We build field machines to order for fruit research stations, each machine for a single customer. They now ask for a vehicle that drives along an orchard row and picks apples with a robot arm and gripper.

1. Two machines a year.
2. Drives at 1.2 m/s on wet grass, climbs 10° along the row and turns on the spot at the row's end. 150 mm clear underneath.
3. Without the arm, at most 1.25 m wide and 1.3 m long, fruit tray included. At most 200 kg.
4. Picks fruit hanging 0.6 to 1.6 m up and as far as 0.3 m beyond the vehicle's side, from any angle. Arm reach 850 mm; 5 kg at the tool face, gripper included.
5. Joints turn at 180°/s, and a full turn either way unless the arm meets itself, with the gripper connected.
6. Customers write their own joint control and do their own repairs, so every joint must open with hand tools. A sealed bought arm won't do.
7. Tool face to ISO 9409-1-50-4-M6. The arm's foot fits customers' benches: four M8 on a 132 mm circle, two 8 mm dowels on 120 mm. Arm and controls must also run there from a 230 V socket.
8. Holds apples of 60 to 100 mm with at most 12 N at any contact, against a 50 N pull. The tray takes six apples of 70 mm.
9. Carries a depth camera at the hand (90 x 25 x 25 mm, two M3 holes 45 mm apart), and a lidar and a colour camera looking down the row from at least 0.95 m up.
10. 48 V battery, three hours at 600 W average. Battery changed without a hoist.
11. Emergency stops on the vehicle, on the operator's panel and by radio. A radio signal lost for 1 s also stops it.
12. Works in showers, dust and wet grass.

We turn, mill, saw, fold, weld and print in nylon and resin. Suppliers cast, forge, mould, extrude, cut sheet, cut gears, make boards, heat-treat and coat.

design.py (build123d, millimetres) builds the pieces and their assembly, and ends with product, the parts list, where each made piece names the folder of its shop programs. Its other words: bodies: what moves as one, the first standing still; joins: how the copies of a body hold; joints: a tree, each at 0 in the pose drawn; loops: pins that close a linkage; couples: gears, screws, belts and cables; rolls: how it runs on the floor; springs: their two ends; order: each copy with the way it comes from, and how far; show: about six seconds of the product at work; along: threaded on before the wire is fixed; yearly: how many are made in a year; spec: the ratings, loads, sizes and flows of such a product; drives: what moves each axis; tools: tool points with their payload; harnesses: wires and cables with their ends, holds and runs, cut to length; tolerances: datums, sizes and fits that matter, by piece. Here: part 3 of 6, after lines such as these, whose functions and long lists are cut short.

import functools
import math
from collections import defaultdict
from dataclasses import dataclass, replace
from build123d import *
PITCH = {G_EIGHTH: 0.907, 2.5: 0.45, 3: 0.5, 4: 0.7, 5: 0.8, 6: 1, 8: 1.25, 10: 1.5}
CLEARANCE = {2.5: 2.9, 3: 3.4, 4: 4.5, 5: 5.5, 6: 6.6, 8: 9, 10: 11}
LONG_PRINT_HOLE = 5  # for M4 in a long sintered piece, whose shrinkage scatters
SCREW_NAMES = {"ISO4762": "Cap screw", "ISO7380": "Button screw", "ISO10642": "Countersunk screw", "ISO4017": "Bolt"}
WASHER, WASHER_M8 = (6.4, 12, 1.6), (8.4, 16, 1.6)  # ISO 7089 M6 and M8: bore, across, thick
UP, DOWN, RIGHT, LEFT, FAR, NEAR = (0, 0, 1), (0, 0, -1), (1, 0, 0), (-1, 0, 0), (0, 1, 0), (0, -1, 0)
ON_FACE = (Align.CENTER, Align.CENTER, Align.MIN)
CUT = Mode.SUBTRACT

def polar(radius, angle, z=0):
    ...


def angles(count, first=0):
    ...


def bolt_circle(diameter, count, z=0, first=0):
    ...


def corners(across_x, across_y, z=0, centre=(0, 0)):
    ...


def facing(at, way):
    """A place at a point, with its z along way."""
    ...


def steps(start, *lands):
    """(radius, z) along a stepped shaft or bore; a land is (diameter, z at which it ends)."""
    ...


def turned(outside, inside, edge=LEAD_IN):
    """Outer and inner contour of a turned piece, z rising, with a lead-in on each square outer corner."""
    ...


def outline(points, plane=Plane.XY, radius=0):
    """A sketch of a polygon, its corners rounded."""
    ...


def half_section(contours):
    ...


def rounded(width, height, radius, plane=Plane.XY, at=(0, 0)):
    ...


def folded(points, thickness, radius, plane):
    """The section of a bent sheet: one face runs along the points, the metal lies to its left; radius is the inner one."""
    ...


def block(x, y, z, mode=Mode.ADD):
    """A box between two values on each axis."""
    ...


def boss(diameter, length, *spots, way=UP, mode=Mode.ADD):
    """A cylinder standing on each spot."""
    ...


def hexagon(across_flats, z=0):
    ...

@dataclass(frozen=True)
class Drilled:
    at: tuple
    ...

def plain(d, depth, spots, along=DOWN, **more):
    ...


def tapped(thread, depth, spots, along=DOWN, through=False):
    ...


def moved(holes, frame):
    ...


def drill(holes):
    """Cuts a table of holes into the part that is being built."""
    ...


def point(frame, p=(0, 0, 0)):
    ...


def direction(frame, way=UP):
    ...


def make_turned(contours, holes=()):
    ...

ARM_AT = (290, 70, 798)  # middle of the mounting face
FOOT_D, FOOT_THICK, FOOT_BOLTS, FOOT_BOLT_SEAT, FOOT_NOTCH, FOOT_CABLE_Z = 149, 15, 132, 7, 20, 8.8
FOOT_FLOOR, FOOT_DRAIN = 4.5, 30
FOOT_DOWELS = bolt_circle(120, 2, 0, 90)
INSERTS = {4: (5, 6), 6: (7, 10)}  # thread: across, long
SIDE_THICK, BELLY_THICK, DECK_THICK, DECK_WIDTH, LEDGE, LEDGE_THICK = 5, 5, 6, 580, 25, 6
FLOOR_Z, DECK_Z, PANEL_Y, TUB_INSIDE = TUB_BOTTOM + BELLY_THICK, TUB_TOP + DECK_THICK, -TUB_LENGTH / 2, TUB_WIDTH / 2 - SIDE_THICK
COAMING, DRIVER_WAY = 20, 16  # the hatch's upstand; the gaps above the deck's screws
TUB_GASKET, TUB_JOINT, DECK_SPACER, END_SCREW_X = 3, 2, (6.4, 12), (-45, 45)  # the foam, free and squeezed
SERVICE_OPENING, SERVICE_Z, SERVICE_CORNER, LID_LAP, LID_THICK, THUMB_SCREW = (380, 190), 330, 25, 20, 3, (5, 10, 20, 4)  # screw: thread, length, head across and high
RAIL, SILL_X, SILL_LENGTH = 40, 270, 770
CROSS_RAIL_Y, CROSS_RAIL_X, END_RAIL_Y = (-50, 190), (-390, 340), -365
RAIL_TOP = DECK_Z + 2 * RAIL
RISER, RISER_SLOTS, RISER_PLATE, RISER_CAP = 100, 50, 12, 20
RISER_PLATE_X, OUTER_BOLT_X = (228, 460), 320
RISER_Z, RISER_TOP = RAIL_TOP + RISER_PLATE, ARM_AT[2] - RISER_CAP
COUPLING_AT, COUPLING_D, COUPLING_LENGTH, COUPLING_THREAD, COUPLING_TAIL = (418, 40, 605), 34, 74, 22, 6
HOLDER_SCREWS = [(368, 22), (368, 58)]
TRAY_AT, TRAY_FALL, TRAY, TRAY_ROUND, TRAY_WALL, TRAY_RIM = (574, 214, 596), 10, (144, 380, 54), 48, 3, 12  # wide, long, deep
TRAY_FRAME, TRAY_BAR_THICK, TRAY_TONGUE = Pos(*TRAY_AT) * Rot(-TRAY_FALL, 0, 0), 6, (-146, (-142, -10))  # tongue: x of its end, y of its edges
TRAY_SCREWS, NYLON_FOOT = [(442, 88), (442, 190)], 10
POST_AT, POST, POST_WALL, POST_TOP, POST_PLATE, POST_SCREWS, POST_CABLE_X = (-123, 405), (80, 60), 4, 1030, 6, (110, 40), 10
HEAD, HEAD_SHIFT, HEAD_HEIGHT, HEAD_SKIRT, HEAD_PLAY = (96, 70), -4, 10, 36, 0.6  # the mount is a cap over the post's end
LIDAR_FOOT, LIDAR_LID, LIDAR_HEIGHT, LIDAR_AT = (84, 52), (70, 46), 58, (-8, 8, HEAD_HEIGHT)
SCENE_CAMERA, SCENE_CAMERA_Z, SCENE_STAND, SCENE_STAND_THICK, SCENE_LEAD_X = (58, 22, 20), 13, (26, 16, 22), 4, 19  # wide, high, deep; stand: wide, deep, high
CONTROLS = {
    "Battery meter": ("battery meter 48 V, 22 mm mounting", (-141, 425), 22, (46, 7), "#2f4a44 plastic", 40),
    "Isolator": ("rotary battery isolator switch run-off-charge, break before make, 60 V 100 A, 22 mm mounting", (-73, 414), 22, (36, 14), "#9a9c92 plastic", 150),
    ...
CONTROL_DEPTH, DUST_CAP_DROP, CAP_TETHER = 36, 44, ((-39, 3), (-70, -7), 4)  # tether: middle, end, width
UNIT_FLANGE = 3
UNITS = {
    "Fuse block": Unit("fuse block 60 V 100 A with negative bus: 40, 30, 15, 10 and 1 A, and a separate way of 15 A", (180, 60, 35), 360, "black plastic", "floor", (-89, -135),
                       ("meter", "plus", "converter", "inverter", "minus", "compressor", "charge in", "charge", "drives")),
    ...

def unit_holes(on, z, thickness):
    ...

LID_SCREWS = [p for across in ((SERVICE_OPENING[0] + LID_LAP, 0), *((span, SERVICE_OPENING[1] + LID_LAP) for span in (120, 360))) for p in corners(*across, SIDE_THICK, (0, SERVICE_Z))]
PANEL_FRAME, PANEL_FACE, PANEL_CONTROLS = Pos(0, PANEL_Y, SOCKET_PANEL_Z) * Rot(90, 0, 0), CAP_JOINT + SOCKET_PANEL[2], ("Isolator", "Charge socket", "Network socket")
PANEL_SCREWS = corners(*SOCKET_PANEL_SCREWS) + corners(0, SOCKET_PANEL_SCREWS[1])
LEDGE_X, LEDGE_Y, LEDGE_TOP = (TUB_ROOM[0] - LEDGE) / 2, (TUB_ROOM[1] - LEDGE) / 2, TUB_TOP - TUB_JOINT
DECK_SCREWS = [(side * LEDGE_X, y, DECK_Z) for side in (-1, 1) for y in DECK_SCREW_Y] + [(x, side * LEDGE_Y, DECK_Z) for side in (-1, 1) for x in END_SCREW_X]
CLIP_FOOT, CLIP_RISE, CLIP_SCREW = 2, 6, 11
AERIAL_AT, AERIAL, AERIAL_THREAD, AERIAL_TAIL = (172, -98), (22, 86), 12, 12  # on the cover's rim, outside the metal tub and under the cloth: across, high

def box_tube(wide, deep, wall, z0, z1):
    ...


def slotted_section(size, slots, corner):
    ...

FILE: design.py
def rail_holes(*places):
    return plain(CLEARANCE[8], RAIL, [(0, RAIL / 2, z) for z in places], NEAR)


BEARER_X, COVER_BOLT_X = (-350, -195), (-138, 180)
RAILS = {"Sill": ((-SILL_LENGTH / 2, SILL_LENGTH / 2), rail_holes(END_RAIL_Y, *CROSS_RAIL_Y)),
         "Cross rail": (CROSS_RAIL_X, rail_holes(-SILL_X, SILL_X, *BEARER_X, *COVER_BOLT_X)),
         "End rail": ((-DECK_WIDTH / 2, DECK_WIDTH / 2), rail_holes(-SILL_X, SILL_X))}


def rail_section():
    return slotted_section(RAIL, [0], 4)


def make_rail(name):
    (start, end), holes = RAILS[name]
    with BuildPart() as part:
        extrude(Pos(0, 0, start) * rail_section(), end - start)
        drill(holes)
    return part.part


RAIL_PAD = (32, 4)  # bridges a slot under a nut or a head


def make_rail_pad():
    with BuildPart() as part:
        extrude(rounded(RAIL_PAD[0], RAIL_PAD[0], 3), RAIL_PAD[1])
        Hole(CLEARANCE[8] / 2)
    return part.part


SLOT_NUT, SLOT_NUT_LENGTH = [(0, 7), (-4, 7), (-7, 5)], 22  # half of its section: depth under the slot's lips, half width
SLOT_NUT_HOLES = tapped(8, -SLOT_NUT[-1][0], [(0, 0, 0)], through=True)


def make_slot_nut():
    with BuildPart() as part:
        extrude(outline([(side * w, z) for side in (1, -1) for z, w in SLOT_NUT[::side]], Plane.YZ), SLOT_NUT_LENGTH / 2, both=True)
        drill(SLOT_NUT_HOLES)
    return part.part


RISER_HOLES = tapped(8, 22, corners(RISER_SLOTS, RISER_SLOTS, RISER_TOP)) + tapped(8, 22, corners(RISER_SLOTS, RISER_SLOTS, RISER_Z), UP)


def riser_section():
    return slotted_section(RISER, [-RISER_SLOTS / 2, RISER_SLOTS / 2], 5)


def make_riser():
    with BuildPart() as part:
        extrude(Pos(0, 0, RISER_Z) * riser_section(), RISER_TOP - RISER_Z)
        drill(RISER_HOLES)
    return part.part


RISER_PLATE_HOLES = (plain(CLEARANCE[8], RISER_PLATE, corners(RISER_SLOTS, RISER_SLOTS, RISER_Z, ARM_AT) + [(x, y, RISER_Z) for x in (SILL_X, OUTER_BOLT_X) for y in CROSS_RAIL_Y])
                     + plain(36, RISER_PLATE, [(*COUPLING_AT[:2], RISER_Z)]) + tapped(6, RISER_PLATE, [(x, y, RISER_Z) for x, y in HOLDER_SCREWS + TRAY_SCREWS], through=True))


def make_riser_plate():
    with BuildPart() as part:
        block(RISER_PLATE_X, (CROSS_RAIL_Y[0] - RAIL / 2, CROSS_RAIL_Y[1] + RAIL / 2), (RAIL_TOP, RISER_Z))
        fillet(part.edges().filter_by(Axis.Z), 12)
        drill(RISER_PLATE_HOLES)
    return part.part


RISER_CAP_CONTOURS = turned(steps(-RISER_CAP, (FOOT_D, 0)), steps(-RISER_CAP, (FOOT_DRAIN, 0)))
RISER_CAP_SEAT, RISER_CAP_BORE = -9, 14
RISER_CAP_HOLES = (tapped(8, RISER_CAP, bolt_circle(FOOT_BOLTS, 4, 0, 45), through=True) + plain(8, 10, FOOT_DOWELS, reamed=True, through=False)  # the arm's foot: PCD 132
                   + plain(CLEARANCE[8], RISER_CAP + RISER_CAP_SEAT, corners(RISER_SLOTS, RISER_SLOTS, RISER_CAP_SEAT)))


def make_riser_cap():
    return make_turned(RISER_CAP_CONTOURS, RISER_CAP_HOLES + plain(RISER_CAP_BORE, -RISER_CAP_SEAT, corners(RISER_SLOTS, RISER_SLOTS)))


def make_coupling_holder():
    x, y, z = COUPLING_AT
    with BuildPart() as part:
        extrude(rounded(38, 56, 6, Plane.XY.offset(RISER_Z), (HOLDER_SCREWS[0][0], y)), 115)
        block((x - 35, x), (y - 12, y + 12), (z, z + 14))
        boss(COUPLING_D + 4, 14, COUPLING_AT)
        boss(COUPLING_THREAD + 0.4, 14, COUPLING_AT, mode=CUT)
        boss(14, 115, *[(*p, RISER_Z + NYLON_FOOT) for p in HOLDER_SCREWS], mode=CUT)
        drill(plain(CLEARANCE[6], NYLON_FOOT, [(*p, RISER_Z) for p in HOLDER_SCREWS], UP))
    return part.part


def make_arm_coupling():
    return make_turned(turned(steps(-COUPLING_TAIL, (COUPLING_THREAD, 14), (COUPLING_D, COUPLING_LENGTH - 10), (20, COUPLING_LENGTH)),
                              steps(-COUPLING_TAIL, (0, COUPLING_LENGTH)), 1.5))


TRAY_OUTLINE = [size + 2 * TRAY_RIM for size in TRAY[:2]]
TRAY_RIM_SCREWS = corners(TRAY[0] - 6, TRAY[1] - 6, -TRAY_WALL) + corners(TRAY[0] + TRAY_RIM, 0, -TRAY_WALL, (0, 10))
TRAY_BAR_SCREWS = corners(0, 52, 0, (TRAY_TONGUE[0] + 16, sum(TRAY_TONGUE[1]) / 2))
TRAY_BAR_HOLES = tapped(4, TRAY_BAR_THICK, [(x, y, 0) for x, y, _ in TRAY_RIM_SCREWS], UP, through=True) + plain(CLEARANCE[6], TRAY_BAR_THICK, TRAY_BAR_SCREWS, UP)


def tray_pan(wall):
    with BuildPart() as pan:
        with BuildSketch():
            SlotOverall(TRAY[1] - 2 * wall, TRAY[0] - 2 * wall, rotation=90)
        extrude(amount=wall - TRAY[2])
        fillet(pan.edges().group_by(Axis.Z)[0], TRAY_ROUND - wall)
    return pan.part


def make_fruit_tray():
    with BuildPart() as part:
        extrude(rounded(*TRAY_OUTLINE, 20), -TRAY_WALL)
        add(tray_pan(0))
        add(tray_pan(TRAY_WALL), mode=CUT)
        drill(plain(LONG_PRINT_HOLE, TRAY_WALL, TRAY_RIM_SCREWS, UP) + plain(8, TRAY[2], [(0, TRAY[1] / 2 - TRAY_ROUND - 6, 0)]))
    return part.part


def make_tray_bar():
    end, (near, far) = TRAY_TONGUE
    with BuildPart() as part:
        with BuildSketch():
            RectangleRounded(*TRAY_OUTLINE, 20)
            add(rounded(-end, far - near, 8, at=(end / 2, (near + far) / 2)))
            SlotOverall(TRAY[1] - 2 * TRAY_WALL, TRAY[0] - 2 * TRAY_WALL, rotation=90, mode=CUT)
        extrude(amount=TRAY_BAR_THICK)
        drill(TRAY_BAR_HOLES)
    return part.part


def make_tray_foot():
    (x, near), (_, far), reach = *TRAY_SCREWS, TRAY_AT[0] - TRAY_OUTLINE[0] / 2 - 2
    with BuildPart() as part:
        side = [(x - 13, RISER_Z), (RISER_PLATE_X[1], RISER_Z), (reach, RISER_Z + 16), (reach, RISER_Z + 70), (x - 13, RISER_Z + 70)]
        extrude(outline(side, Plane.XZ.offset(-(near + far) / 2)), (far - near) / 2 + 13, both=True)
        split(bisect_by=Plane(TRAY_FRAME), keep=Keep.BOTTOM)
        boss(14, 70, *[(*p, RISER_Z + NYLON_FOOT) for p in TRAY_SCREWS], mode=CUT)
        drill(plain(CLEARANCE[6], NYLON_FOOT, [(*p, RISER_Z) for p in TRAY_SCREWS], UP) + moved(plain(INSERTS[6][0], 15, TRAY_BAR_SCREWS), TRAY_FRAME * Pos(UP)))
    return part.part


HEAD_SCREWS = [(x, HEAD[1] / 2, -HEAD_SKIRT / 2) for x in (-22, 22)]
POST_HOLES = (plain(24, POST_WALL, [(POST_CABLE_X, -POST[1] / 2, DECK_Z + 50)], FAR)  # for the cables
              + tapped(4, POST_WALL, [(x, POST[1] / 2, POST_TOP + z) for x, _, z in HEAD_SCREWS], NEAR, through=True))


def make_sensor_post():
    with BuildPart() as part:
        box_tube(*POST, POST_WALL, DECK_Z + POST_PLATE, POST_TOP)
        drill(POST_HOLES)
    return part.part


def make_post_plate():
    with BuildPart() as part:
        extrude(rounded(POST_SCREWS[0] + 20, POST[1] + 8, 6), POST_PLATE)
        drill(plain(CLEARANCE[6], POST_PLATE, corners(*POST_SCREWS), UP) + plain(POST[1] - 12, POST_PLATE, [(0, 0, 0)], UP))
    return part.part


LIDAR_SCREWS, STAND_SCREWS = corners(48, 24, 0, (0, LIDAR_AT[1])), corners(16, 0, SCENE_STAND_THICK, (0, 5 - SCENE_STAND[1]))
SCENE_CAMERA_SCREWS = corners(16, 0, SCENE_CAMERA_Z + 2)
LIDAR_HOLES = tapped(4, 8, [(x - LIDAR_AT[0], y - LIDAR_AT[1], 0) for x, y, _ in LIDAR_SCREWS], UP) + tapped(3, 7, [(x, y, LIDAR_HEIGHT) for x, y, _ in STAND_SCREWS])
SCENE_CAMERA_HOLES = tapped(3, 7, SCENE_CAMERA_SCREWS, FAR)


def make_sensor_mount():
    with BuildPart() as part:
        extrude(rounded(*HEAD, 10, Plane.XY.offset(HEAD_HEIGHT), (HEAD_SHIFT, 0)), -HEAD_HEIGHT - HEAD_SKIRT)
        fillet(part.edges().group_by(Axis.Z)[-1], 1)
        extrude(rounded(POST[0] + HEAD_PLAY, POST[1] + HEAD_PLAY, 2 * POST_WALL - 1, at=(0, -HEAD_PLAY / 2)), -HEAD_SKIRT, mode=CUT)
        extrude(rounded(24, 46, 6, at=(0, -3)), HEAD_HEIGHT, mode=CUT)  # for the lidar's plug and the camera's lead
        drill(plain(CLEARANCE[4], HEAD_HEIGHT, LIDAR_SCREWS, UP) + plain(CLEARANCE[4], (HEAD[1] - POST[1]) / 2, HEAD_SCREWS, NEAR))
    return part.part

def make_lidar():
    with BuildPart() as part:
        loft([rounded(*LIDAR_FOOT, 16), rounded(*LIDAR_LID, 16, Plane.XY.offset(LIDAR_HEIGHT))])
        fillet(part.edges().group_by(Axis.Z)[-1], 7)
        boss(36, 6, (0, LIDAR_LID[1] / 2 - 1, LIDAR_HEIGHT / 2 - 2), way=FAR, mode=CUT)  # its window
        drill(LIDAR_HOLES)
    return part.part


def make_scene_camera():
    wide, high, deep = SCENE_CAMERA
    with BuildPart() as part:
        extrude(rounded(wide, high, 9, Plane.XZ, (0, SCENE_CAMERA_Z)), -deep)
        fillet(part.edges().group_by(Axis.Y)[-1], 3)
        boss(12, 2, (0, deep, SCENE_CAMERA_Z), way=NEAR, mode=CUT)
        drill(SCENE_CAMERA_HOLES)
    return part.part


def make_scene_camera_stand():
    (wide, deep, high), thick = SCENE_STAND, SCENE_STAND_THICK
    with BuildPart() as part:
        extrude(outline([(0, 0), (0, high), (-thick, high), (-thick, thick), (-deep, thick), (-deep, 0)], Plane.YZ, 1), wide / 2, both=True)
        drill(plain(CLEARANCE[3], thick, STAND_SCREWS) + plain(CLEARANCE[3], thick, SCENE_CAMERA_SCREWS, NEAR))
    return part.part


# ---------------------------------------------------------------- cover
CLOTH, COVER_RIM, COVER_RIM_THICK, COVER_CORNERS = 1, 42, 4, (20, 40, 80, 80, 80, 40, 40, 40, 20, 3, 55, 55, 3)
COVER_PLAN = [(-299, -122), (-299, -396), (-208, -453), (214, -453), (295, -400), (332, -332), (398, -272), (372, -170), (338, -122), (196, -122), (196, 364), (-154, 364), (-154, -122)]
# The loose sheet is given its drape on a pad, as two sewn pieces
# The cloth's inner face hangs inside a net of rings, from below the hem up to the crown. The near sheet's rings run from under the cabinet round the near end to the riser.
DRAPE_PLAN = [(-397, 30), (-397, -95), (-352, -165), (-298, -245), (-298, -330), (-298, -378), (-298, -408), (-224, -452), (-150, -452), (-20, -452), (130, -452), (226, -452),
              (306, -405), (336, -340), (420, -280), (392, -160), (325, -62), (206, -52), (202, 30)]
DRAPE_HIPS = [630, 628, 596, 598, 606, 606, 604, 604, 606, 608, 606, 604, 604, 600, 584, 604, 655, 690, 690]
DRAPE_RINGS = [
    [(-362, 30, 641), (-362, -86, 641), (-312, -148, 630), (-264, -225, 632), (-260, -300, 640), (-256, -346, 642), (-246, -376, 640), (-198, -400, 640), (-135, -400, 645), (-20, -400, 648),
     (118, -400, 646), (200, -398, 640), (262, -364, 644), (296, -315, 652), (350, -255, 640), (338, -170, 654), (295, -102, 690), (203, -76, 738), (200, 30, 738)],
    [(-205, 30, 638), (-205, -90, 638), (-212, -148, 640), (-218, -212, 648), (-220, -272, 660), (-216, -315, 668), (-204, -340, 672), (-172, -348, 676), (-120, -348, 682), (-20, -348, 684),
     (105, -348, 679), (175, -346, 673), (228, -323, 676), (260, -285, 683), (295, -235, 684), (290, -172, 694), (262, -118, 716), (190, -84, 750), (186, 30, 750)],
    [(-148, 30, 636), (-148, -90, 636), (-164, -145, 652), (-177, -200, 672), (-182, -245, 690), (-180, -278, 701), (-170, -294, 706), (-145, -296, 710), (-100, -296, 713), (-20, -296, 712),
     (88, -296, 706), (148, -294, 701), (192, -279, 703), (222, -250, 709), (240, -212, 717), (236, -168, 728), (215, -122, 744), (168, -86, 758), (164, 30, 758)],
    [(-153, 30, 690), (-153, -90, 690), (-157, -140, 702), (-161, -185, 716), (-160, -215, 728), (-153, -235, 734), (-140, -243, 736), (-118, -244, 738), (-80, -244, 739), (-15, -244, 736),
     (70, -244, 729), (120, -242, 725), (155, -232, 725), (178, -212, 731), (188, -188, 739), (185, -158, 748), (170, -122, 758), (135, -86, 764), (132, 30, 764)],
    [(-151, 30, 806), (-151, -90, 802), (-148, -132, 786), (-139, -160, 773), (-128, -176, 767), (-116, -184, 765), (-102, -186, 764), (-84, -186, 764), (-55, -186, 762), (-10, -186, 758),
     (45, -186, 753), (80, -185, 749), (105, -180, 749), (120, -170, 751), (126, -156, 755), (124, -140, 760), (114, -116, 765), (92, -86, 771), (90, 30, 771)],
    [(-70, 30, 800), (-70, -70, 797), (-69, -100, 790), (-66, -115, 786), (-61, -123, 784), (-55, -127, 782), (-48, -128, 781), (-40, -128, 780), (-27, -128, 779), (-8, -128, 777),
     (15, -128, 775), (30, -128, 773), (42, -125, 772), (48, -120, 772), (51, -112, 773), (50, -103, 775), (46, -90, 778), (38, -68, 781), (36, 30, 782)]]
DRAPE_CROWN, DRAPE_FOOT = (-10, 30, 788), 410
# The hem hangs lowest at the near left corner, and rises over both tyres. The sheet's far edge laps over the tail.
COVER_HEM = Plane((0, -448, 462)).rotated((18, -5, 0))
COVER_EDGE = (-195, -58, 638)
# Loose folds: from, to, height, half width
FOLDS = [((-125, -140, 775), (10, -330, 680), 11, 42), ((-165, -260, 715), (-120, -400, 635), 9, 36), ((-20, -140, 772), (170, -300, 690), 8, 48), ((-170, -452, 570), (-20, -415, 622), 9, 34),
         ((-205, -420, 615), (-205, -452, 440), 9, 30), ((-10, -452, 580), (-45, -452, 450), 8, 42), ((200, -440, 600), (160, -452, 470), 8, 36), ((225, -270, 698), (325, -290, 645), 6, 36),
         ((-205, -180, 648), (-300, -215, 620), 7, 34)]
# The tail's rings run from the near sheet along the cabinet, round the far end and back past the riser.
TAIL_PLAN = [(-153, -200), (-153, -60), (-153, 40), (-153, 160), (-153, 300), (-153, 363), (-95, 363), (20, 363), (135, 363), (195, 363), (195, 300), (195, 160), (195, 40), (195, -60), (195, -200)]
TAIL_RINGS = [
    [(-140, -200, 700), (-140, -60, 720), (-153, 40, 770), (-153, 160, 770), (-153, 296, 740), (-150, 356, 715), (-95, 360, 712), (20, 360, 692), (135, 360, 670), (193, 358, 660),
     (195, 298, 672), (195, 160, 690), (195, 40, 700), (195, -60, 700), (195, -200, 690)],
    [(-128, -200, 744), (-128, -60, 792), (-148, 40, 838), (-148, 160, 826), (-146, 280, 794), (-138, 330, 768), (-90, 334, 758), (20, 334, 728), (130, 334, 702), (176, 330, 692),
     (184, 285, 704), (186, 160, 724), (186, 40, 740), (186, -60, 748), (186, -200, 730)],
    [(-60, -200, 750), (-60, -60, 794), (-85, 40, 812), (-85, 150, 802), (-80, 235, 782), (-70, 262, 772), (-40, 266, 762), (20, 266, 746), (85, 266, 732), (112, 262, 726),
     (120, 235, 730), (120, 150, 744), (120, 40, 762), (120, -60, 768), (120, -200, 738)],
    [(-20, -200, 750), (-20, -60, 792), (-30, 40, 800), (-30, 110, 793), (-26, 150, 786), (-20, 165, 781), (-5, 170, 777), (18, 170, 770), (40, 170, 764), (55, 165, 761),
     (60, 150, 762), (62, 110, 767), (62, 40, 776), (60, -60, 779), (60, -200, 745)],
    [(0, -200, 750), (0, -90, 780), (-2, -40, 787), (-2, 0, 790), (0, 15, 790), (2, 20, 789), (7, 22, 788), (14, 22, 786), (21, 22, 785), (26, 20, 784),
     (28, 15, 783), (30, 0, 783), (30, -40, 782), (28, -90, 776), (28, -200, 748)]]
TAIL_CROWN, TAIL_START, TAIL_HEM = (10, -200, 749), -118, (RAIL_TOP - 30, RAIL_TOP + 10, RAIL_TOP + 50)
EYELET_D, EYELET_BORE, EYELET_HOLE, EYELET_FLAT = 62, 38, 42, (42, 75)  # the cloth lies flat out to one radius, and hangs free from the other
EYELETS = [((262, -430, 542), 31), ((79, -452, 526), 0), ((-128, -452, 526), 0), ((-260, -430, 500), -31)]  # middle, turn about z
APRON_Z, APRON_END_Y, APRON_CORNER, APRON_SLIT = (DECK_Z + 1, 580), 224, 22, (18, 66)  # closes the far end down to the deck
COVER_STRAPS, WEBBING = ((0, 0.7), (2, 0.68), (9, 0.42), (10, 0.45), (11, 0.75)), (20, 1.5, 18)  # edge of the plan and share of it; wide, thick, sewn tab
BOW, BOW_SCREW, BOW_CLEAR = (20, 2), 10, 1  # wide, thick; from toe to screw
# y of its middle, its turn about z, and from left to right: toe, heel, the knees under the cloth, heel, toe
BOWS = {"Near bow": (-270, 0, (-286, -254, -165, 60, 230, 345, 376, 352)), "Middle bow": (-170, 0, (-286, -256, -170, -120, 120, 300, 354, 330)),
        "Ridge bow": (21, -15, (-119, -143, -125, 10, 165, 186, 162)), "Far bow": (286, 0, (-116, -140, -125, 165, 182, 158))}


def cover_plan(inset, z=RAIL_TOP):
    with BuildSketch(Plane.XY.offset(z)) as plan:
        add(outline(COVER_PLAN))
        for corner, radius in zip(COVER_PLAN, COVER_CORNERS):
            fillet(plan.vertices().sort_by_distance(corner)[0], radius)
        offset(amount=-inset)
    return plan.sketch


def softened(rings, crown):
    """A fine net from a coarse one, which closes toward the crown: every corner is cut off twice over, along the rings and across them."""
    net = [[Vector(p) for p in ring] for ring in rings]
    net.append([p * 0.05 + Vector(crown) * 0.95 for p in net[-1]])
    for _ in range(4):
        net = list(zip(*([row[0], *(a + (b - a) * t for a, b in zip(row, row[1:]) for t in (0.25, 0.75)), row[-1]] for row in net)))
    return net


def fade(distance, full, none):
    return (1 + math.cos(math.pi * min(max((distance - full) / (none - full), 0), 1))) / 2


def eyelet_places():
    return [facing(at, polar(1, turn - 90)) * Pos(0, 0, 0.2) for at, turn in EYELETS]


def creased(p):
    """A point of the near sheet, lifted by its folds and drawn flat by its eyelets."""
    outward, lift = (p - Vector(0, -200, RAIL_TOP)).normalized(), 0
    for start, end, height, width in FOLDS:
        run = Vector(end) - Vector(start)
        share = min(max((p - Vector(start)).dot(run) / run.dot(run), 0), 1)
        lift += height * math.sin(math.pi * share) * fade((p - Vector(start) - run * share).length, 0, width)
    p += outward * lift
    for at, turn in EYELETS:
        off, normal = p - Vector(at), Vector(polar(1, turn - 90))
        p -= normal * off.dot(normal) * fade(off.length, *EYELET_FLAT)
    return p


@functools.cache
def cover_net():
    hanging = [[(*p, z) for p in DRAPE_PLAN] for z in (DRAPE_FOOT, DECK_Z, RAIL_TOP - 5)]
    return [[creased(p) for p in ring] for ring in softened([*hanging, [(*p, z) for p, z in zip(DRAPE_PLAN, DRAPE_HIPS)], *DRAPE_RINGS], DRAPE_CROWN)]


@functools.cache
def tail_net():
    return [ring[::-1] for ring in softened([*([(*p, z) for p in TAIL_PLAN] for z in TAIL_HEM), *TAIL_RINGS], TAIL_CROWN)]


def spans(row):
    """A row of the net in fours, each joined to the next halfway between them, so that they run on without a kink."""
    joint = lambda k: [(row[k - 1] + row[k]) / 2] if 0 < k < len(row) else []
    return [[*joint(k), *row[k:k + 4], *joint(k + 4)] for k in range(0, len(row), 4)]


def drape(net):
    """The smooth faces that hang in a net."""
    return [Face.make_bezier_surface(list(patch)) for strip in zip(*map(spans, net)) for patch in zip(*map(spans, zip(*strip)))]


def between_nets(inner, outer):
    sides = [[a[k], b[k]] for a, b in ((inner, outer), (list(zip(*inner)), list(zip(*outer)))) for k in (0, -1)]
    return Solid(Shell([face for net in (inner, outer, *sides) for face in drape(net)])).fix()


def cloth(net):
    run, ribs = lambda row, k: row[min(k + 1, len(row) - 1)] - row[max(k - 1, 0)], list(zip(*net))
    return between_nets(net, [[p + run(ring, j).cross(run(ribs[j], i)).normalized() * CLOTH for j, p in enumerate(ring)] for i, ring in enumerate(net)])


def cover_bounds(spare=0):
    corner = COVER_HEM.to_local_coords(Vector(COVER_EDGE))
    return COVER_HEM * Solid.make_box(1200, 800, 600, Plane((-600, corner.Y + spare - 800, -spare)))


def tail_bounds(spare=0):
    return Solid.make_box(600, 600, 400, Plane((-300, TAIL_START - spare, RAIL_TOP - spare)))


def make_cover():
    with BuildPart() as part:
        add(cloth(cover_net()))
        add(cover_bounds(), mode=Mode.INTERSECT)
        with Locations(*eyelet_places()):
            Cylinder(EYELET_HOLE / 2, 12, mode=CUT)
    return part.part


def make_cover_tail():
    with BuildPart() as part:
        add(cloth(tail_net()))
        add(tail_bounds(), mode=Mode.INTERSECT)
    return part.part


def make_cover_apron():
    right, left = COVER_PLAN[-3:-1]
    with BuildPart() as part:
        extrude(folded([(left[0], APRON_END_Y), left, right, (right[0], APRON_END_Y)], CLOTH, APRON_CORNER, Plane.XY.offset(APRON_Z[0])), APRON_Z[1] - APRON_Z[0], dir=UP)
        extrude(rounded(APRON_SLIT[0], 2 * APRON_SLIT[1], 6, Plane.XZ.offset(-left[1]), (POST_AT[0] + POST_CABLE_X, APRON_Z[0])), 3, both=True, mode=CUT)  # goes over the sensors' cables
    return part.part


def cover_strap_places():
    """On the cloth's inner face at the rim, with x toward the middle."""
    edges = [(Vector(COVER_PLAN[k]), Vector(COVER_PLAN[k + 1]), share) for k, share in COVER_STRAPS]
    return [Location(Plane(a + (b - a) * share + Vector(0, 0, RAIL_TOP), Vector(UP).cross(b - a), UP)) * Pos(CLOTH, 0, 0) for a, b, share in edges]


def make_cover_strap():
    """Sewn inside the cover and closed round the rim."""
    (wide, thick, tab), band = WEBBING, COVER_RIM - CLOTH
    with BuildPart() as part:
        extrude(outline([(0, -thick), (band + thick, -thick), (band + thick, COVER_RIM_THICK + thick), (thick, COVER_RIM_THICK + thick), (thick, tab), (0, tab)], Plane.XZ), wide / 2, both=True)
        block((thick, band), (-wide, wide), (0, COVER_RIM_THICK), CUT)
    return part.part


def make_eyelet():
    r, bore, hole = EYELET_D / 2, EYELET_BORE / 2, EYELET_HOLE / 2
    with BuildPart() as part:
        revolve(outline([(bore, -0.8), (hole, -0.8), (hole, CLOTH), (r, CLOTH), (r - 2, CLOTH + 2.2), ((r + bore) / 2, CLOTH + 3), (bore + 2, CLOTH + 2.4), (bore, CLOTH)], Plane.XZ), Axis.Z)
    return part.part


COVER_BOLTS = [(x, y, RAIL_TOP + COVER_RIM_THICK) for x in COVER_BOLT_X for y in CROSS_RAIL_Y]
BOW_FRAMES = {name: Pos(0, y, RAIL_TOP + COVER_RIM_THICK) * Rot(0, 0, turn) for name, (y, turn, _) in BOWS.items()}
BOW_FEET = {name: [(toe + math.copysign(BOW_SCREW, heel - toe), 0, 0) for toe, heel in (xs[:2], xs[:-3:-1])] for name, (*_, xs) in BOWS.items()}
BOW_SCREWS = {name: [tuple(point(BOW_FRAMES[name], p)) for p in feet] for name, feet in BOW_FEET.items()}
COVER_RIM_HOLES = (plain(CLEARANCE[8], COVER_RIM_THICK, COVER_BOLTS) + plain(CLEARANCE[4], COVER_RIM_THICK, sum(BOW_SCREWS.values(), []))
                   + plain(CLEARANCE[8], COVER_RIM_THICK, corners(2 * SILL_X, 0, RAIL_TOP, (0, END_RAIL_Y)), UP) + plain(AERIAL_THREAD + 0.4, COVER_RIM_THICK, [(*AERIAL_AT, RAIL_TOP)], UP))


def make_cover_rim():
    """The frame that the cloth's hem goes over"""
    with BuildPart() as part:
        extrude(cover_plan(CLOTH), COVER_RIM_THICK)
        with BuildSketch(Plane.XY.offset(RAIL_TOP)):
            add(outline(COVER_PLAN))
            offset(amount=-COVER_RIM, kind=Kind.INTERSECTION)
        extrude(amount=COVER_RIM_THICK, mode=CUT)
        block((-DECK_WIDTH / 2, DECK_WIDTH / 2), (END_RAIL_Y - 15, END_RAIL_Y + 15), (RAIL_TOP, RAIL_TOP + COVER_RIM_THICK))
        with Locations(*cover_strap_places()):
            Box(2 * WEBBING[1], WEBBING[0] + 4, COVER_RIM_THICK, align=ON_FACE, mode=CUT)
        boss(DRIVER_WAY, 3 * RAIL, *DECK_SCREWS, mode=CUT)
        drill(COVER_RIM_HOLES)
    return part.part


def make_bow(name):
    """A bent strip that holds the cloth up"""
    (toe, heel, *knees, right_heel, right_toe), (wide, thick), frame, top = BOWS[name][2], BOW, BOW_FRAMES[name], Shell(drape(cover_net() if BOWS[name][0] < TAIL_START else tail_net()))
    sole = thick if toe < heel else 0
    under = lambda x: min(top.find_intersection_points(Axis(point(frame, (x, side * wide / 2)), UP))[0][0].Z for side in (-1, 1)) - frame.position.Z
    arch = [(x, math.floor(under(x) - BOW_CLEAR)) for x in knees]
    with BuildPart() as part:
        extrude(folded([(right_toe, 0), (right_heel, 0), *arch[::-1], (heel, sole), (toe, sole)], thick, thick, Plane.XZ), wide / 2, both=True)
        drill(plain(CLEARANCE[4], thick, BOW_FEET[name], UP))
    return part.part


# ---------------------------------------------------------------- cabinet: x from the door's face to the back, y and z from its middle
CABINET_AT, CABINET_DEPTH, CABINET_WIDTH, CABINET_HEIGHT, CABINET_SHEET = (-385, 128, 801), 225, 426, 302, 1.5
DOOR_DEPTH, DOOR_GAP = 18, 8
GASKET, GASKET_WIDTH, GASKET_SQUEEZE, FRAME_WIDTH = 8, 10, 2.6, 22
FRAME_X = DOOR_DEPTH + DOOR_GAP
SHELL_X, SIDE_Y, ROOF_Z = FRAME_X + CABINET_SHEET, CABINET_WIDTH / 2, CABINET_HEIGHT / 2
HANDLE_X, HANDLE_SPAN, HANDLE_HEIGHT = 120, 168, 42
FILTER_AT, FILTER, FILTER_THICK, FILTER_MAT, FAN, FAN_HOLES = (153, 74), 132, 13, 10, 120, 105
FILTER_HOOD = (122, 20)  # across, and how far it stands out
LOCK_AT, LOCK_THREAD, CAM_RAMP = (173, 4), 22, GASKET_SQUEEZE + 0.6
HINGE_AT, HINGE_LUG, HINGE_PIN, HINGE_PLAY, DOOR_SWING = (10, 9 - SIDE_Y), 4, 5, 0.6, 100
LIP_Y, LIP_Z = SIDE_Y - FRAME_WIDTH + 2, ROOF_Z - FRAME_WIDTH + 2
EARTH_STUDS, DOOR_STUD, STUD_FOOT, RING_TERMINAL = [(60, y, CABINET_SHEET - ROOF_Z) for y in (70, -140)], (CABINET_SHEET, -140, -60), 3, 1
HOOK_Y, HOOK_Z, HOOK_WIDTH, HOOK_REACH, HOOK_RING, HOOK_WIRE = (-72, 98), (-4, 112), 20, 18.2, 46, 4
HOOK_LEDGE, DOOR_PLATE, DOOR_PLATE_Z = 54, (146, 78, 1), 46
CABLE_HOOK_AT, CABLE_HOOK = (58, 112), (134, 25)  # on the far side, for the pendant's spare cable: reach, lip
HANK_D, HANK_TURNS, HANK_PITCH, HANK_SLOT = 180, 6, 10, (8, 3.4)
ISOLATOR_D, ISOLATOR_HEIGHT, ISOLATOR_SPAN, BEARER, BEARER_THICK = 25, 20, 340, 50, 4
BEARER_TOP = CABINET_AT[2] - ROOF_Z - ISOLATOR_HEIGHT
MOUNTING_PLATE, PLATE_SCREWS = (330, 254, 6), (314, 238)
GLAND_BORE, GLAND_HOLE = 7.6, 16.4
GLANDS = {"pendant": (112, 178, GLAND_BORE), "mains": (90, 135, 5.7), "arm": (90, -75, GLAND_BORE), "stop": (90, -115, GLAND_BORE), "network": (90, 20, 5.7)}
PENDANT_SIZE, PENDANT_AT, PENDANT_BACK, PENDANT_FRONT, PENDANT_WALL = (330, 244), (-12, 8, 36), 32, 14, 3
SCREEN_SIZE, SCREEN_SHIFT, PENDANT_STOP, PENDANT_CABLE = (256, 196, 12), -24, (134, 8), 70
PENDANT_GLAND = (PENDANT_CABLE, -PENDANT_SIZE[1] / 2, 20)
BUMPER, BUMPER_RISE = 52, 2.5  # on the pendant's corners

CABINET_FEET = [(x - CABINET_AT[0], y, CABINET_SHEET - ROOF_Z) for x in BEARER_X for y in (-ISOLATOR_SPAN / 2, ISOLATOR_SPAN / 2)]
HANDLE_SCREWS = corners(0, HANDLE_SPAN - 26, ROOF_Z, (HANDLE_X, 0))
PLATE_FRAME = Location(Plane((CABINET_DEPTH - CABINET_SHEET - MOUNTING_PLATE[2], -9, 0), NEAR, LEFT))
PENDANT_FRAME = Location(Plane(PENDANT_AT, NEAR, LEFT))


def make_cabinet_shell():
    with BuildPart() as part:
        extrude(folded([(SHELL_X, -ROOF_Z), (CABINET_DEPTH, -ROOF_Z), (CABINET_DEPTH, ROOF_Z), (SHELL_X, ROOF_Z)], CABINET_SHEET, CABINET_SHEET, Plane.XZ), SIDE_Y - CABINET_SHEET, both=True)
        drill(plain(CLEARANCE[6], CABINET_SHEET, CABINET_FEET + HANDLE_SCREWS) + plain(GLAND_HOLE, CABINET_SHEET, [(x, y, -ROOF_Z) for x, y, _ in GLANDS.values()], UP)
              + moved(plain(CLEARANCE[5], CABINET_SHEET, corners(*PLATE_SCREWS, -MOUNTING_PLATE[2])), PLATE_FRAME))
    return part.part


def make_cabinet_side():
    with BuildPart() as part:
        block((SHELL_X, CABINET_DEPTH), (-ROOF_Z, ROOF_Z), (0, CABINET_SHEET))
        fillet(part.edges().filter_by(Axis.Z).group_by(Axis.X)[-1], 2 * CABINET_SHEET)
        drill(plain(FAN - 6, CABINET_SHEET, [(*FILTER_AT, 0)], UP) + plain(CLEARANCE[4], CABINET_SHEET, corners(FAN_HOLES, FAN_HOLES, 0, FILTER_AT), UP))
    return part.part


def make_door_frame():
    with BuildPart() as part:
        with BuildSketch(Plane.YZ.offset(FRAME_X)):
            Rectangle(CABINET_WIDTH, CABINET_HEIGHT)
            RectangleRounded(CABINET_WIDTH - 2 * FRAME_WIDTH, CABINET_HEIGHT - 2 * FRAME_WIDTH, 8, mode=CUT)
        extrude(amount=CABINET_SHEET)
        drill(plain(8, CABINET_SHEET, [(FRAME_X, *LOCK_AT)], RIGHT))
    return part.part


def make_door_lip():
    """Half of the collar round the opening, which presses into the door's gasket."""
    with BuildPart() as part:
        extrude(folded([(0, LIP_Z), (LIP_Y, LIP_Z), (LIP_Y, -LIP_Z), (0, -LIP_Z)], CABINET_SHEET, CABINET_SHEET, Plane.YZ.offset(FRAME_X)),
                FRAME_X - CABINET_SHEET - GASKET + GASKET_SQUEEZE, dir=LEFT)
    return part.part


def make_door_gasket():
    with BuildPart() as part:
        with BuildSketch(Plane.YZ.offset(CABINET_SHEET)):
            for grow, mode in ((GASKET_WIDTH, Mode.ADD), (-GASKET_WIDTH, CUT)):
                RectangleRounded(2 * LIP_Y + CABINET_SHEET + grow, 2 * LIP_Z + CABINET_SHEET + grow, 3, mode=mode)
        extrude(amount=GASKET)
    return part.part


DOOR_HINGE_HOLES = [Drilled((*HINGE_AT, side * ROOF_Z), (0, 0, -side), HINGE_PIN + 0.3, CABINET_SHEET) for side in (-1, 1)]


def make_cabinet_door():
    relief = 2 * CABINET_SHEET + 0.5
    with BuildPart() as part:
        for plane, half, span in ((Plane.XY, SIDE_Y, ROOF_Z - HINGE_LUG), (Plane.XZ, ROOF_Z, SIDE_Y)):
            extrude(folded([(DOOR_DEPTH, half), (0, half), (0, -half), (DOOR_DEPTH, -half)], CABINET_SHEET, CABINET_SHEET, plane), span - relief, both=True)
        drill(plain(LOCK_THREAD + 0.4, CABINET_SHEET, [(0, *LOCK_AT)], RIGHT) + DOOR_HINGE_HOLES)
    return part.part


HINGE_LUG_HOLES = plain(HINGE_PIN, HINGE_LUG, [(0, 0, HINGE_LUG)])


def make_hinge_lug():
    with BuildPart() as part:
        block((-6, FRAME_X - HINGE_AT[0]), (-6, 6), (0, HINGE_LUG))
        fillet(part.edges().filter_by(Axis.Z).group_by(Axis.X)[0], 5.5)
        drill(HINGE_LUG_HOLES)
    return part.part


def make_hinge_pin():
    """Its shank is drawn over the ridges of its grooves."""
    return make_turned(turned(steps(-8, (HINGE_PIN + 0.08, 0), (8.8, 3)), steps(-8, (0, 3)), 1))


def make_door_lock():
    return make_turned(turned(steps(-18, (LOCK_THREAD, 0), (28, 6)), steps(-18, (12.1, 0), (18.1, 6)), 1))


def make_door_latch():
    with BuildPart() as part:
        revolve(half_section(turned(steps(-SHELL_X, (16, -18.1), (12, 0), (18, 6)), steps(-SHELL_X, (0, 6)))), Axis.Z)
        extrude(hexagon(8, 6), -5, mode=CUT)
    return part.part


def make_latch_cam():
    """Its bevelled flanks draw the door onto the gasket as it turns behind the frame."""
    with BuildPart() as part:
        extrude(rounded(40, 18, 5, Plane.XY.offset(-SHELL_X), (11, 0)), -4)
        for side in (-1, 1):
            extrude(outline([(2 * side, -SHELL_X), (9 * side, -SHELL_X), (9 * side, -SHELL_X - CAM_RAMP)], Plane.YZ.offset(9)), 22, dir=RIGHT, mode=CUT)
    return part.part


def make_earth_stud():
    return make_turned(turned(steps(0, (12, STUD_FOOT), (6, 14)), steps(0, (0, 14))))


def make_pendant_hook():
    low, high = HOOK_Z
    with BuildPart() as part:
        extrude(folded([(PENDANT_AT[0], low), (0, low), (0, high), (1.5 - HOOK_REACH, high), (1.5 - HOOK_REACH, high + 12)], CABINET_SHEET, CABINET_SHEET, Plane.XZ), HOOK_LEDGE / 2, both=True)
        for side in (-1, 1):
            block((1, -2 * HOOK_REACH), (side * HOOK_WIDTH / 2, side * HOOK_LEDGE), (low + 10, high + 20), CUT)
    return part.part


def make_door_plate():
    with BuildPart() as part:
        extrude(rounded(*DOOR_PLATE[:2], 3), DOOR_PLATE[2])
    return part.part


def make_cable_hook():
    reach, lip = CABLE_HOOK
    with BuildPart() as part:
        extrude(folded([(0, lip), (0, 0), (reach, 0), (reach, lip)], CABINET_SHEET, CABINET_SHEET, Plane.YZ), HOOK_WIDTH / 2, both=True)
        with BuildSketch():  # slots for the ties, on both sides of each turn
            with Locations((0, reach / 2)), GridLocations(0, HANK_PITCH, 1, HANK_TURNS + 1):
                SlotOverall(*HANK_SLOT)
        extrude(amount=CABINET_SHEET, mode=CUT)
    return part.part


def make_hook_ring():
    with BuildPart() as part:
        Torus(HOOK_RING / 2, HOOK_WIRE / 2)
    return part.part


def make_cabinet_handle():
    half = HANDLE_SPAN / 2
    with BuildPart() as part:
        extrude(outline([(-half, 0), (-half, 20), (28 - half, HANDLE_HEIGHT), (half - 28, HANDLE_HEIGHT), (half, 20), (half, 0), (half - 26, 0), (half - 26, 16),
                         (half - 40, HANDLE_HEIGHT - 12), (40 - half, HANDLE_HEIGHT - 12), (26 - half, 16), (26 - half, 0)], Plane.YZ), 13, both=True)
        fillet(part.edges().filter_by(Axis.X).filter_by_position(Axis.Z, 1, HANDLE_HEIGHT), 12)
        fillet([e for e in part.edges() if abs(e.center().X) > 12 and e.center().Z > 1], 3)
        boss(13, HANDLE_HEIGHT, *corners(0, HANDLE_SPAN - 26, 14), mode=CUT)
        drill(plain(CLEARANCE[6], 14, corners(0, HANDLE_SPAN - 26), UP))
    return part.part


def make_filter_cover():
    with BuildPart() as part:
        extrude(rounded(FILTER, FILTER, 9), FILTER_THICK)
        fillet(part.edges().group_by(Axis.Z)[-1], 3)
        across, out = FILTER_HOOD  # keeps driving rain off the mat, and opens downward
        extrude(rounded(across, across, 8, Plane.XY.offset(FILTER_THICK)), out)
        fillet(part.edges().group_by(Axis.Z)[-1], 2)
        extrude(rounded(across - 5, across + 8, 5.5, Plane.XY.offset(FILTER_THICK), (0, -6.5)), out - 2.5, mode=CUT)
        boss(FAN + 1, FILTER_THICK - 2.5, mode=CUT)
        with BuildSketch():
            Circle(FAN / 2 - 4)
            Circle(11, mode=CUT)
            for angle in angles(8):  # swirled bars
                SlotArc(Edge.make_three_point_arc(polar(9, angle), polar(36, angle + 42), polar(FAN / 2 - 2, angle + 74)), 4, mode=CUT)
        extrude(amount=FILTER_THICK, mode=CUT)
        drill(plain(INSERTS[4][0], 10, corners(FAN_HOLES, FAN_HOLES), UP))
    return part.part


def make_filter_mat():
    with BuildPart() as part:
        boss(FAN, FILTER_MAT)
    return part.part


def make_fan():
    with BuildPart() as part:
        with BuildSketch():
            RectangleRounded(FAN, FAN, 6)
            Circle(FAN / 2 - 3, mode=CUT)
            Circle(21)
            with PolarLocations(39, 7):
                Rectangle(40, 3, rotation=15)
        extrude(amount=25)
        drill(plain(CLEARANCE[4], 25, corners(FAN_HOLES, FAN_HOLES), UP))
    return part.part


MOUNTING_PLATE_HOLES = unit_holes("cabinet", 0, MOUNTING_PLATE[2]) + tapped(5, MOUNTING_PLATE[2], corners(*PLATE_SCREWS), through=True)


def make_mounting_plate():
    with BuildPart() as part:
        extrude(rounded(*MOUNTING_PLATE[:2], 5), -MOUNTING_PLATE[2])
        drill(MOUNTING_PLATE_HOLES)
    return part.part


BEARER_TOE = -18
BEARER_WEB = BEARER_TOE + BEARER
PENDANT_CLIPS = [(BEARER_WEB - BEARER_THICK, y, 597) for y in (20, 312)]  # the pendant's cable runs inside the outer bearer
BEARER_HOLES = (plain(CLEARANCE[8], BEARER_THICK, [(0, y, RAIL_TOP) for y in CROSS_RAIL_Y], UP) + plain(CLEARANCE[4], BEARER_THICK, [(x, y, z - CLIP_SCREW) for x, y, z in PENDANT_CLIPS], RIGHT)
                + plain(CLEARANCE[6], BEARER_THICK, corners(0, ISOLATOR_SPAN, BEARER_TOP, (0, CABINET_AT[1]))))


def make_cabinet_bearer():
    web, toe = BEARER_WEB, BEARER_TOE
    with BuildPart() as part:
        extrude(folded([(toe, RAIL_TOP), (web, RAIL_TOP), (web, BEARER_TOP), (toe, BEARER_TOP)], BEARER_THICK, BEARER_THICK + 1, Plane.XZ.offset(-CABINET_AT[1])), SIDE_Y - 15, both=True)
        extrude(rounded(2 * DRIVER_WAY, DRIVER_WAY, 6, Plane.XY.offset(RAIL_TOP), (DECK_SCREWS[2][0] - BEARER_X[1] - DRIVER_WAY / 2, DECK_SCREWS[2][1])), BEARER_TOP - RAIL_TOP, mode=CUT)
        drill(BEARER_HOLES)
    return part.part


def make_rubber_mount():
    with BuildPart() as part:
        boss(ISOLATOR_D, ISOLATOR_HEIGHT)
        boss(6, 18, way=DOWN)
        boss(6, 10, (0, 0, ISOLATOR_HEIGHT), way=DOWN, mode=CUT)
    return part.part


def make_cable_gland(bore):
    with BuildPart() as part:
        extrude(hexagon(19), 4)
        revolve(half_section(turned(steps(-8, (16, 6), (20, 22)), steps(-8, (0, 22)), 2)), Axis.Z)
        Hole(bore / 2)
    return part.part


# The pendant: z from its back toward the screen
PENDANT_SCREWS = corners(PENDANT_SIZE[0] - 44, PENDANT_SIZE[1] - 28, PENDANT_BACK)


def bumpers(z0, z1):
    wide, high = (size + 2 * BUMPER_RISE for size in PENDANT_SIZE)
    with BuildPart(mode=Mode.PRIVATE) as part:
        extrude(rounded(wide, high, 28 + BUMPER_RISE, Plane.XY.offset(z1)), z0 - z1)
        fillet(part.edges().group_by(Axis.Z)[0 if z1 > z0 else -1], 8)
        Box(wide - 2 * BUMPER, 2 * high, high, mode=CUT)
        Box(2 * wide, high - 2 * BUMPER, high, mode=CUT)
    return part.part


def pendant_tray(z0, z1):
    """A shell that is closed at z0 and open at z1."""
    way = math.copysign(1, z1 - z0)
    for inset, mode in ((0, Mode.ADD), (PENDANT_WALL, CUT)):
        with BuildPart(mode=Mode.PRIVATE) as body:
            extrude(rounded(PENDANT_SIZE[0] - 2 * inset, PENDANT_SIZE[1] - 2 * inset, 28 - inset, Plane.XY.offset(z1)), z0 - z1 + way * inset)
            fillet(body.edges().group_by(Axis.Z)[0 if way > 0 else -1], 8 - inset)
        add(body.part, mode=mode)
        if not inset:
            add(bumpers(z0, z1))
    boss(11, abs(z1 - z0) - 1, *PENDANT_SCREWS, way=(0, 0, -way))


def make_pendant_back():
    slot_top = HOOK_Z[1] - PENDANT_AT[2]
    with BuildPart() as part:
        pendant_tray(0, PENDANT_BACK)
        for y in HOOK_Y:
            extrude(rounded(HOOK_WIDTH + 1, 18, 0.4, at=(PENDANT_AT[1] - y, slot_top - 9)), PENDANT_WALL, mode=CUT)
        boss(8, PENDANT_BACK - 6, *[(x, y, 0) for x, y, _ in PENDANT_SCREWS], mode=CUT)
        drill(plain(LONG_PRINT_HOLE, 6, PENDANT_SCREWS) + plain(GLAND_HOLE, PENDANT_WALL, [PENDANT_GLAND], FAR))
    return part.part


def make_pendant_front():
    face = PENDANT_BACK + PENDANT_FRONT
    with BuildPart() as part:
        pendant_tray(face, PENDANT_BACK)
        extrude(rounded(SCREEN_SIZE[0] - 12, SCREEN_SIZE[1] - 12, 3, Plane.XY.offset(face), (SCREEN_SHIFT, 0)), -PENDANT_WALL, mode=CUT)
        drill(plain(INSERTS[4][0], 10, PENDANT_SCREWS, UP) + plain(22.4, PENDANT_WALL, [(*PENDANT_STOP, face)]))
    return part.part


def make_touch_screen():
    with BuildPart() as part:
        extrude(rounded(*SCREEN_SIZE[:2], 3), -SCREEN_SIZE[2])
        extrude(rounded(SCREEN_SIZE[0] - 13, SCREEN_SIZE[1] - 13, 3), 2)
        extrude(rounded(30, 20, 2, at=(PENDANT_CABLE - SCREEN_SHIFT, -40)), -31)  # its sockets
    return part.part


# ---------------------------------------------------------------- the list of pieces, and how they go together
PIECES, PLACES, BODIES = {}, defaultdict(list), defaultdict(list, base=[])
JOINS, JOINTS, DRIVES, COUPLES, LOOPS, SPRINGS, ORDER, HARNESSES = ([] for _ in range(8))
ALU, ALU_SHEET, ALU_PROFILE, ALU_CAST = "aluminium 6061-T6", "aluminium 5052-H32", "aluminium 6063-T6", "aluminium A356"
ARM_GREY, CAP_BLUE, CABINET_GREY, BLACK = "#9b9c9e paint", "#9cc8e8 plastic", "#8b9096 paint", "#161618 paint"


def made(name, material, finish, **more):
    PIECES[name] = {"folder": name.lower().replace(" ", "_").replace("-", "_"), "material": material, "finish": finish, **more}
    return name


def bought(name, what, material, finish, grams, holes=(), male=(), **more):
    """holes: its table of holes, for the threads; male: (diameter, pitch, from z, to z)."""
    threads = [{"male": False, "d": h.thread, "pitch": PITCH[h.thread], "from": list(h.at), "to": list(Vector(h.at) + Vector(h.along) * h.thread_depth)} for h in holes if h.thread]
    if male:
        threads.append({"male": True, "d": male[0], "pitch": male[1], "from": [0, 0, male[2]], "to": [0, 0, male[3]]})
    PIECES[name] = {"bought": what, "material": material, "finish": finish, "grams": grams, **({"threads": threads} if threads else {}), **more}
    return name


def standard(name, what):
    PIECES[name] = {"bought": what}
    return name


class Bench:
    """The steps of one sub-assembly, or of the whole. Places and ways are given in its frame."""

    def __init__(self, name=None, body="base", frame=Location(), steps=None):
        self.name, self.body, self.frame, self.steps = name, body, frame, [] if steps is None else steps

    def at(self, frame, body=None):
        return Bench(self.name, body or self.body, self.frame * frame, self.steps)

    def copy(self, piece, place=Location(), body=None):
        PLACES[piece].append(self.frame * place)
        BODIES[body or self.body].append(name := f"{piece}-{len(PLACES[piece])}")
        return name

    def step(self, copies, way=UP, travel=60, then=(), **how):
        """then: further moves on the way out."""
        if then:
            how["path"] = [direction(self.frame, move) for move in (tuple(Vector(way) * travel), *then)]
        self.steps.append({"put": copies, **(how or {"from": direction(self.frame, way), "travel": travel})})

    def put(self, piece, place=Location(), way=UP, travel=60, body=None, join=(), **how):
        self.step([name := self.copy(piece, place, body)], way, travel, **how)
        JOINS.extend([name, other, join[0]] for other in join[1:])
        return name

    def each(self, piece, spots, way=UP, travel=40, body=None, join=(), then=()):
        self.step(names := [self.copy(piece, facing(p, way), body) for p in spots], way, travel, then)
        JOINS.extend([name, other, join[0]] for name in names for other in join[1:])
        return names

    def screws(self, d, length, spots, way=UP, kind="ISO4762", body=None, travel=None, then=()):
        return self.each(standard(f"{SCREW_NAMES[kind]} M{d}x{length}", f"{kind} M{d}x{length}"), spots, way, travel or length + 30, body, then=then)

    def radial_screws(self, holes, body=None):
        for h in holes:
            self.screws(3, 10 if h.depth > 4 else 8, [Vector(h.at) + Vector(h.along) * 0.04], tuple(-Vector(h.along)), "ISO10642", body)

    def bearing(self, size, grams, place, way, shaft, turns_with, travel=60, body=None):
        what = "sealed ball bearing {}-2RS, {} x {} x {}".format(*size)
        inner = self.copy(bought(f"Bearing {size[0]} inner ring", what, "bearing steel 100Cr6", "steel", round(0.4 * grams)), place, turns_with)
        outer = self.copy(bought(f"Bearing {size[0]} outer ring", what, "bearing steel 100Cr6", "steel", round(0.6 * grams)), place, body)
        self.step([inner, outer], way, travel)
        JOINS.append([inner, shaft, "press"])
        return outer

    def add(self, group, way=UP, travel=60, **how):
        ORDER.append({"group": group.name, "steps": group.steps})
        self.step(["@" + group.name], way, travel, **how)


robot = Bench(steps=ORDER)


def nuts(bench, d, spots, way, travel=25, then=()):
    return bench.each(standard(f"Locknut M{d}", f"ISO10511 M{d}"), spots, way, travel, then=then)


def inserts(bench, spots, way, into, d=4):
    return bench.each(standard(f"Insert M{d}", f"INSERT M{d}x{INSERTS[d][1]}"), spots, way, join=("press", into))  # knurled, and melted in


def lifted(spots, rise):
    return [(x, y, z + rise) for x, y, z in spots]


def rail_pads(bench, xs):
    """Pads under the cross rails; gives the places on their undersides."""
    spots = [(x, y, RAIL_TOP - RAIL) for x in xs for y in CROSS_RAIL_Y]
    bench.each(made("Rail pad", "mild steel S235", "zinc steel"), spots, DOWN)
    return lifted(spots, -RAIL_PAD[1])


def screws_on_washers(bench, length, spots, travel):
    """M6, through nylon."""
    bench.each(standard("Washer M6", "ISO7089 M6"), spots, travel=travel)
    bench.screws(6, length, lifted(spots, WASHER[2]), travel=travel)


UNIT_FRAMES, CONTROL_FRAMES = {}, {}

def fit_units(bench, on, z):
    for name, u in UNITS.items():
        if u.on == on:
            seat = bench.at(Pos(*u.at, z))
            UNIT_FRAMES[name] = seat.frame
            seat.put(bought(name, u.what, "aluminium", u.finish, u.grams), travel=320)
            seat.screws(5, 8, u.feet(UNIT_FLANGE), travel=320)


def panel_nut(thread, pitch=1, name="Panel nut"):
    return bought(f"{name} M{thread}", f"panel nut M{thread} x {pitch}", "brass", "nickel", 5, threads=[{"male": False, "d": thread, "pitch": pitch, "from": [0, 0, 0], "to": [0, 0, 4]}])


def fit_control(bench, name, place, wall):
    what, _, thread, _, finish, grams = CONTROLS[name]
    seat = bench.at(place)
    CONTROL_FRAMES[seat.put(bought(name, what, "PA6", finish, grams, male=(thread, 1, 0, -CONTROL_DEPTH)))] = seat.frame
    seat.each(panel_nut(thread), [(0, 0, -wall)], DOWN, CONTROL_DEPTH + 10)


# Tub, MIG welded
tub = Bench("tub")
belly = tub.put(made("Tub belly", ALU_SHEET, BLACK))
SIDE_FRAMES = {hand: Location(Plane((side * TUB_INSIDE, 0, 0), (0, side, 0), (side, 0, 0))) for hand, side in (("left", -1), ("right", 1))}
for side, frame in zip((-1, 1), SIDE_FRAMES.values()):
    wall = tub.at(frame).put(made("Tub side", ALU_SHEET, BLACK), join=("weld", belly))
    tub.put(made("Deck ledge", ALU, BLACK), Pos(side * LEDGE_X, 0, LEDGE_TOP - LEDGE_THICK / 2) * Rot(90, 0, 0), join=("weld", wall))
for side in (-1, 1):
    tub.put(made("End ledge", ALU, BLACK), Location(Plane((0, side * LEDGE_Y, LEDGE_TOP - LEDGE_THICK / 2), FAR, RIGHT)), join=("weld", belly, "Deck ledge-1", "Deck ledge-2"))
robot.add(tub)
for hand, frame in SIDE_FRAMES.items():
    service = Bench(f"{hand} service lid", frame=frame)
    service_lid = service.put(made("Service lid", ALU_SHEET, BLACK))
    service.put(made("Lid gasket", "foam", "black foam"), way=DOWN, join=("glue", service_lid))
    robot.at(frame).add(service)
    thumb_screw = bought("Thumb screw", "knurled thumb screw DIN 653 M{} x {}".format(*THUMB_SCREW), "stainless steel 304", "blackened steel", 12, male=(THUMB_SCREW[0], PITCH[THUMB_SCREW[0]], 0, -THUMB_SCREW[1]))
    robot.at(frame).each(thumb_screw, lifted(LID_SCREWS, TUB_JOINT + LID_THICK))
fascia = Bench("socket panel", frame=PANEL_FRAME)
fascia.put(made("Socket panel", ALU_SHEET, BLACK))
fascia.put(made("Panel gasket", "foam", "black foam"), way=DOWN, join=("glue", "Socket panel-1"))
robot.add(fascia, NEAR)
robot.at(PANEL_FRAME).screws(4, 10, lifted(PANEL_SCREWS, PANEL_FACE), UP, "ISO7380")
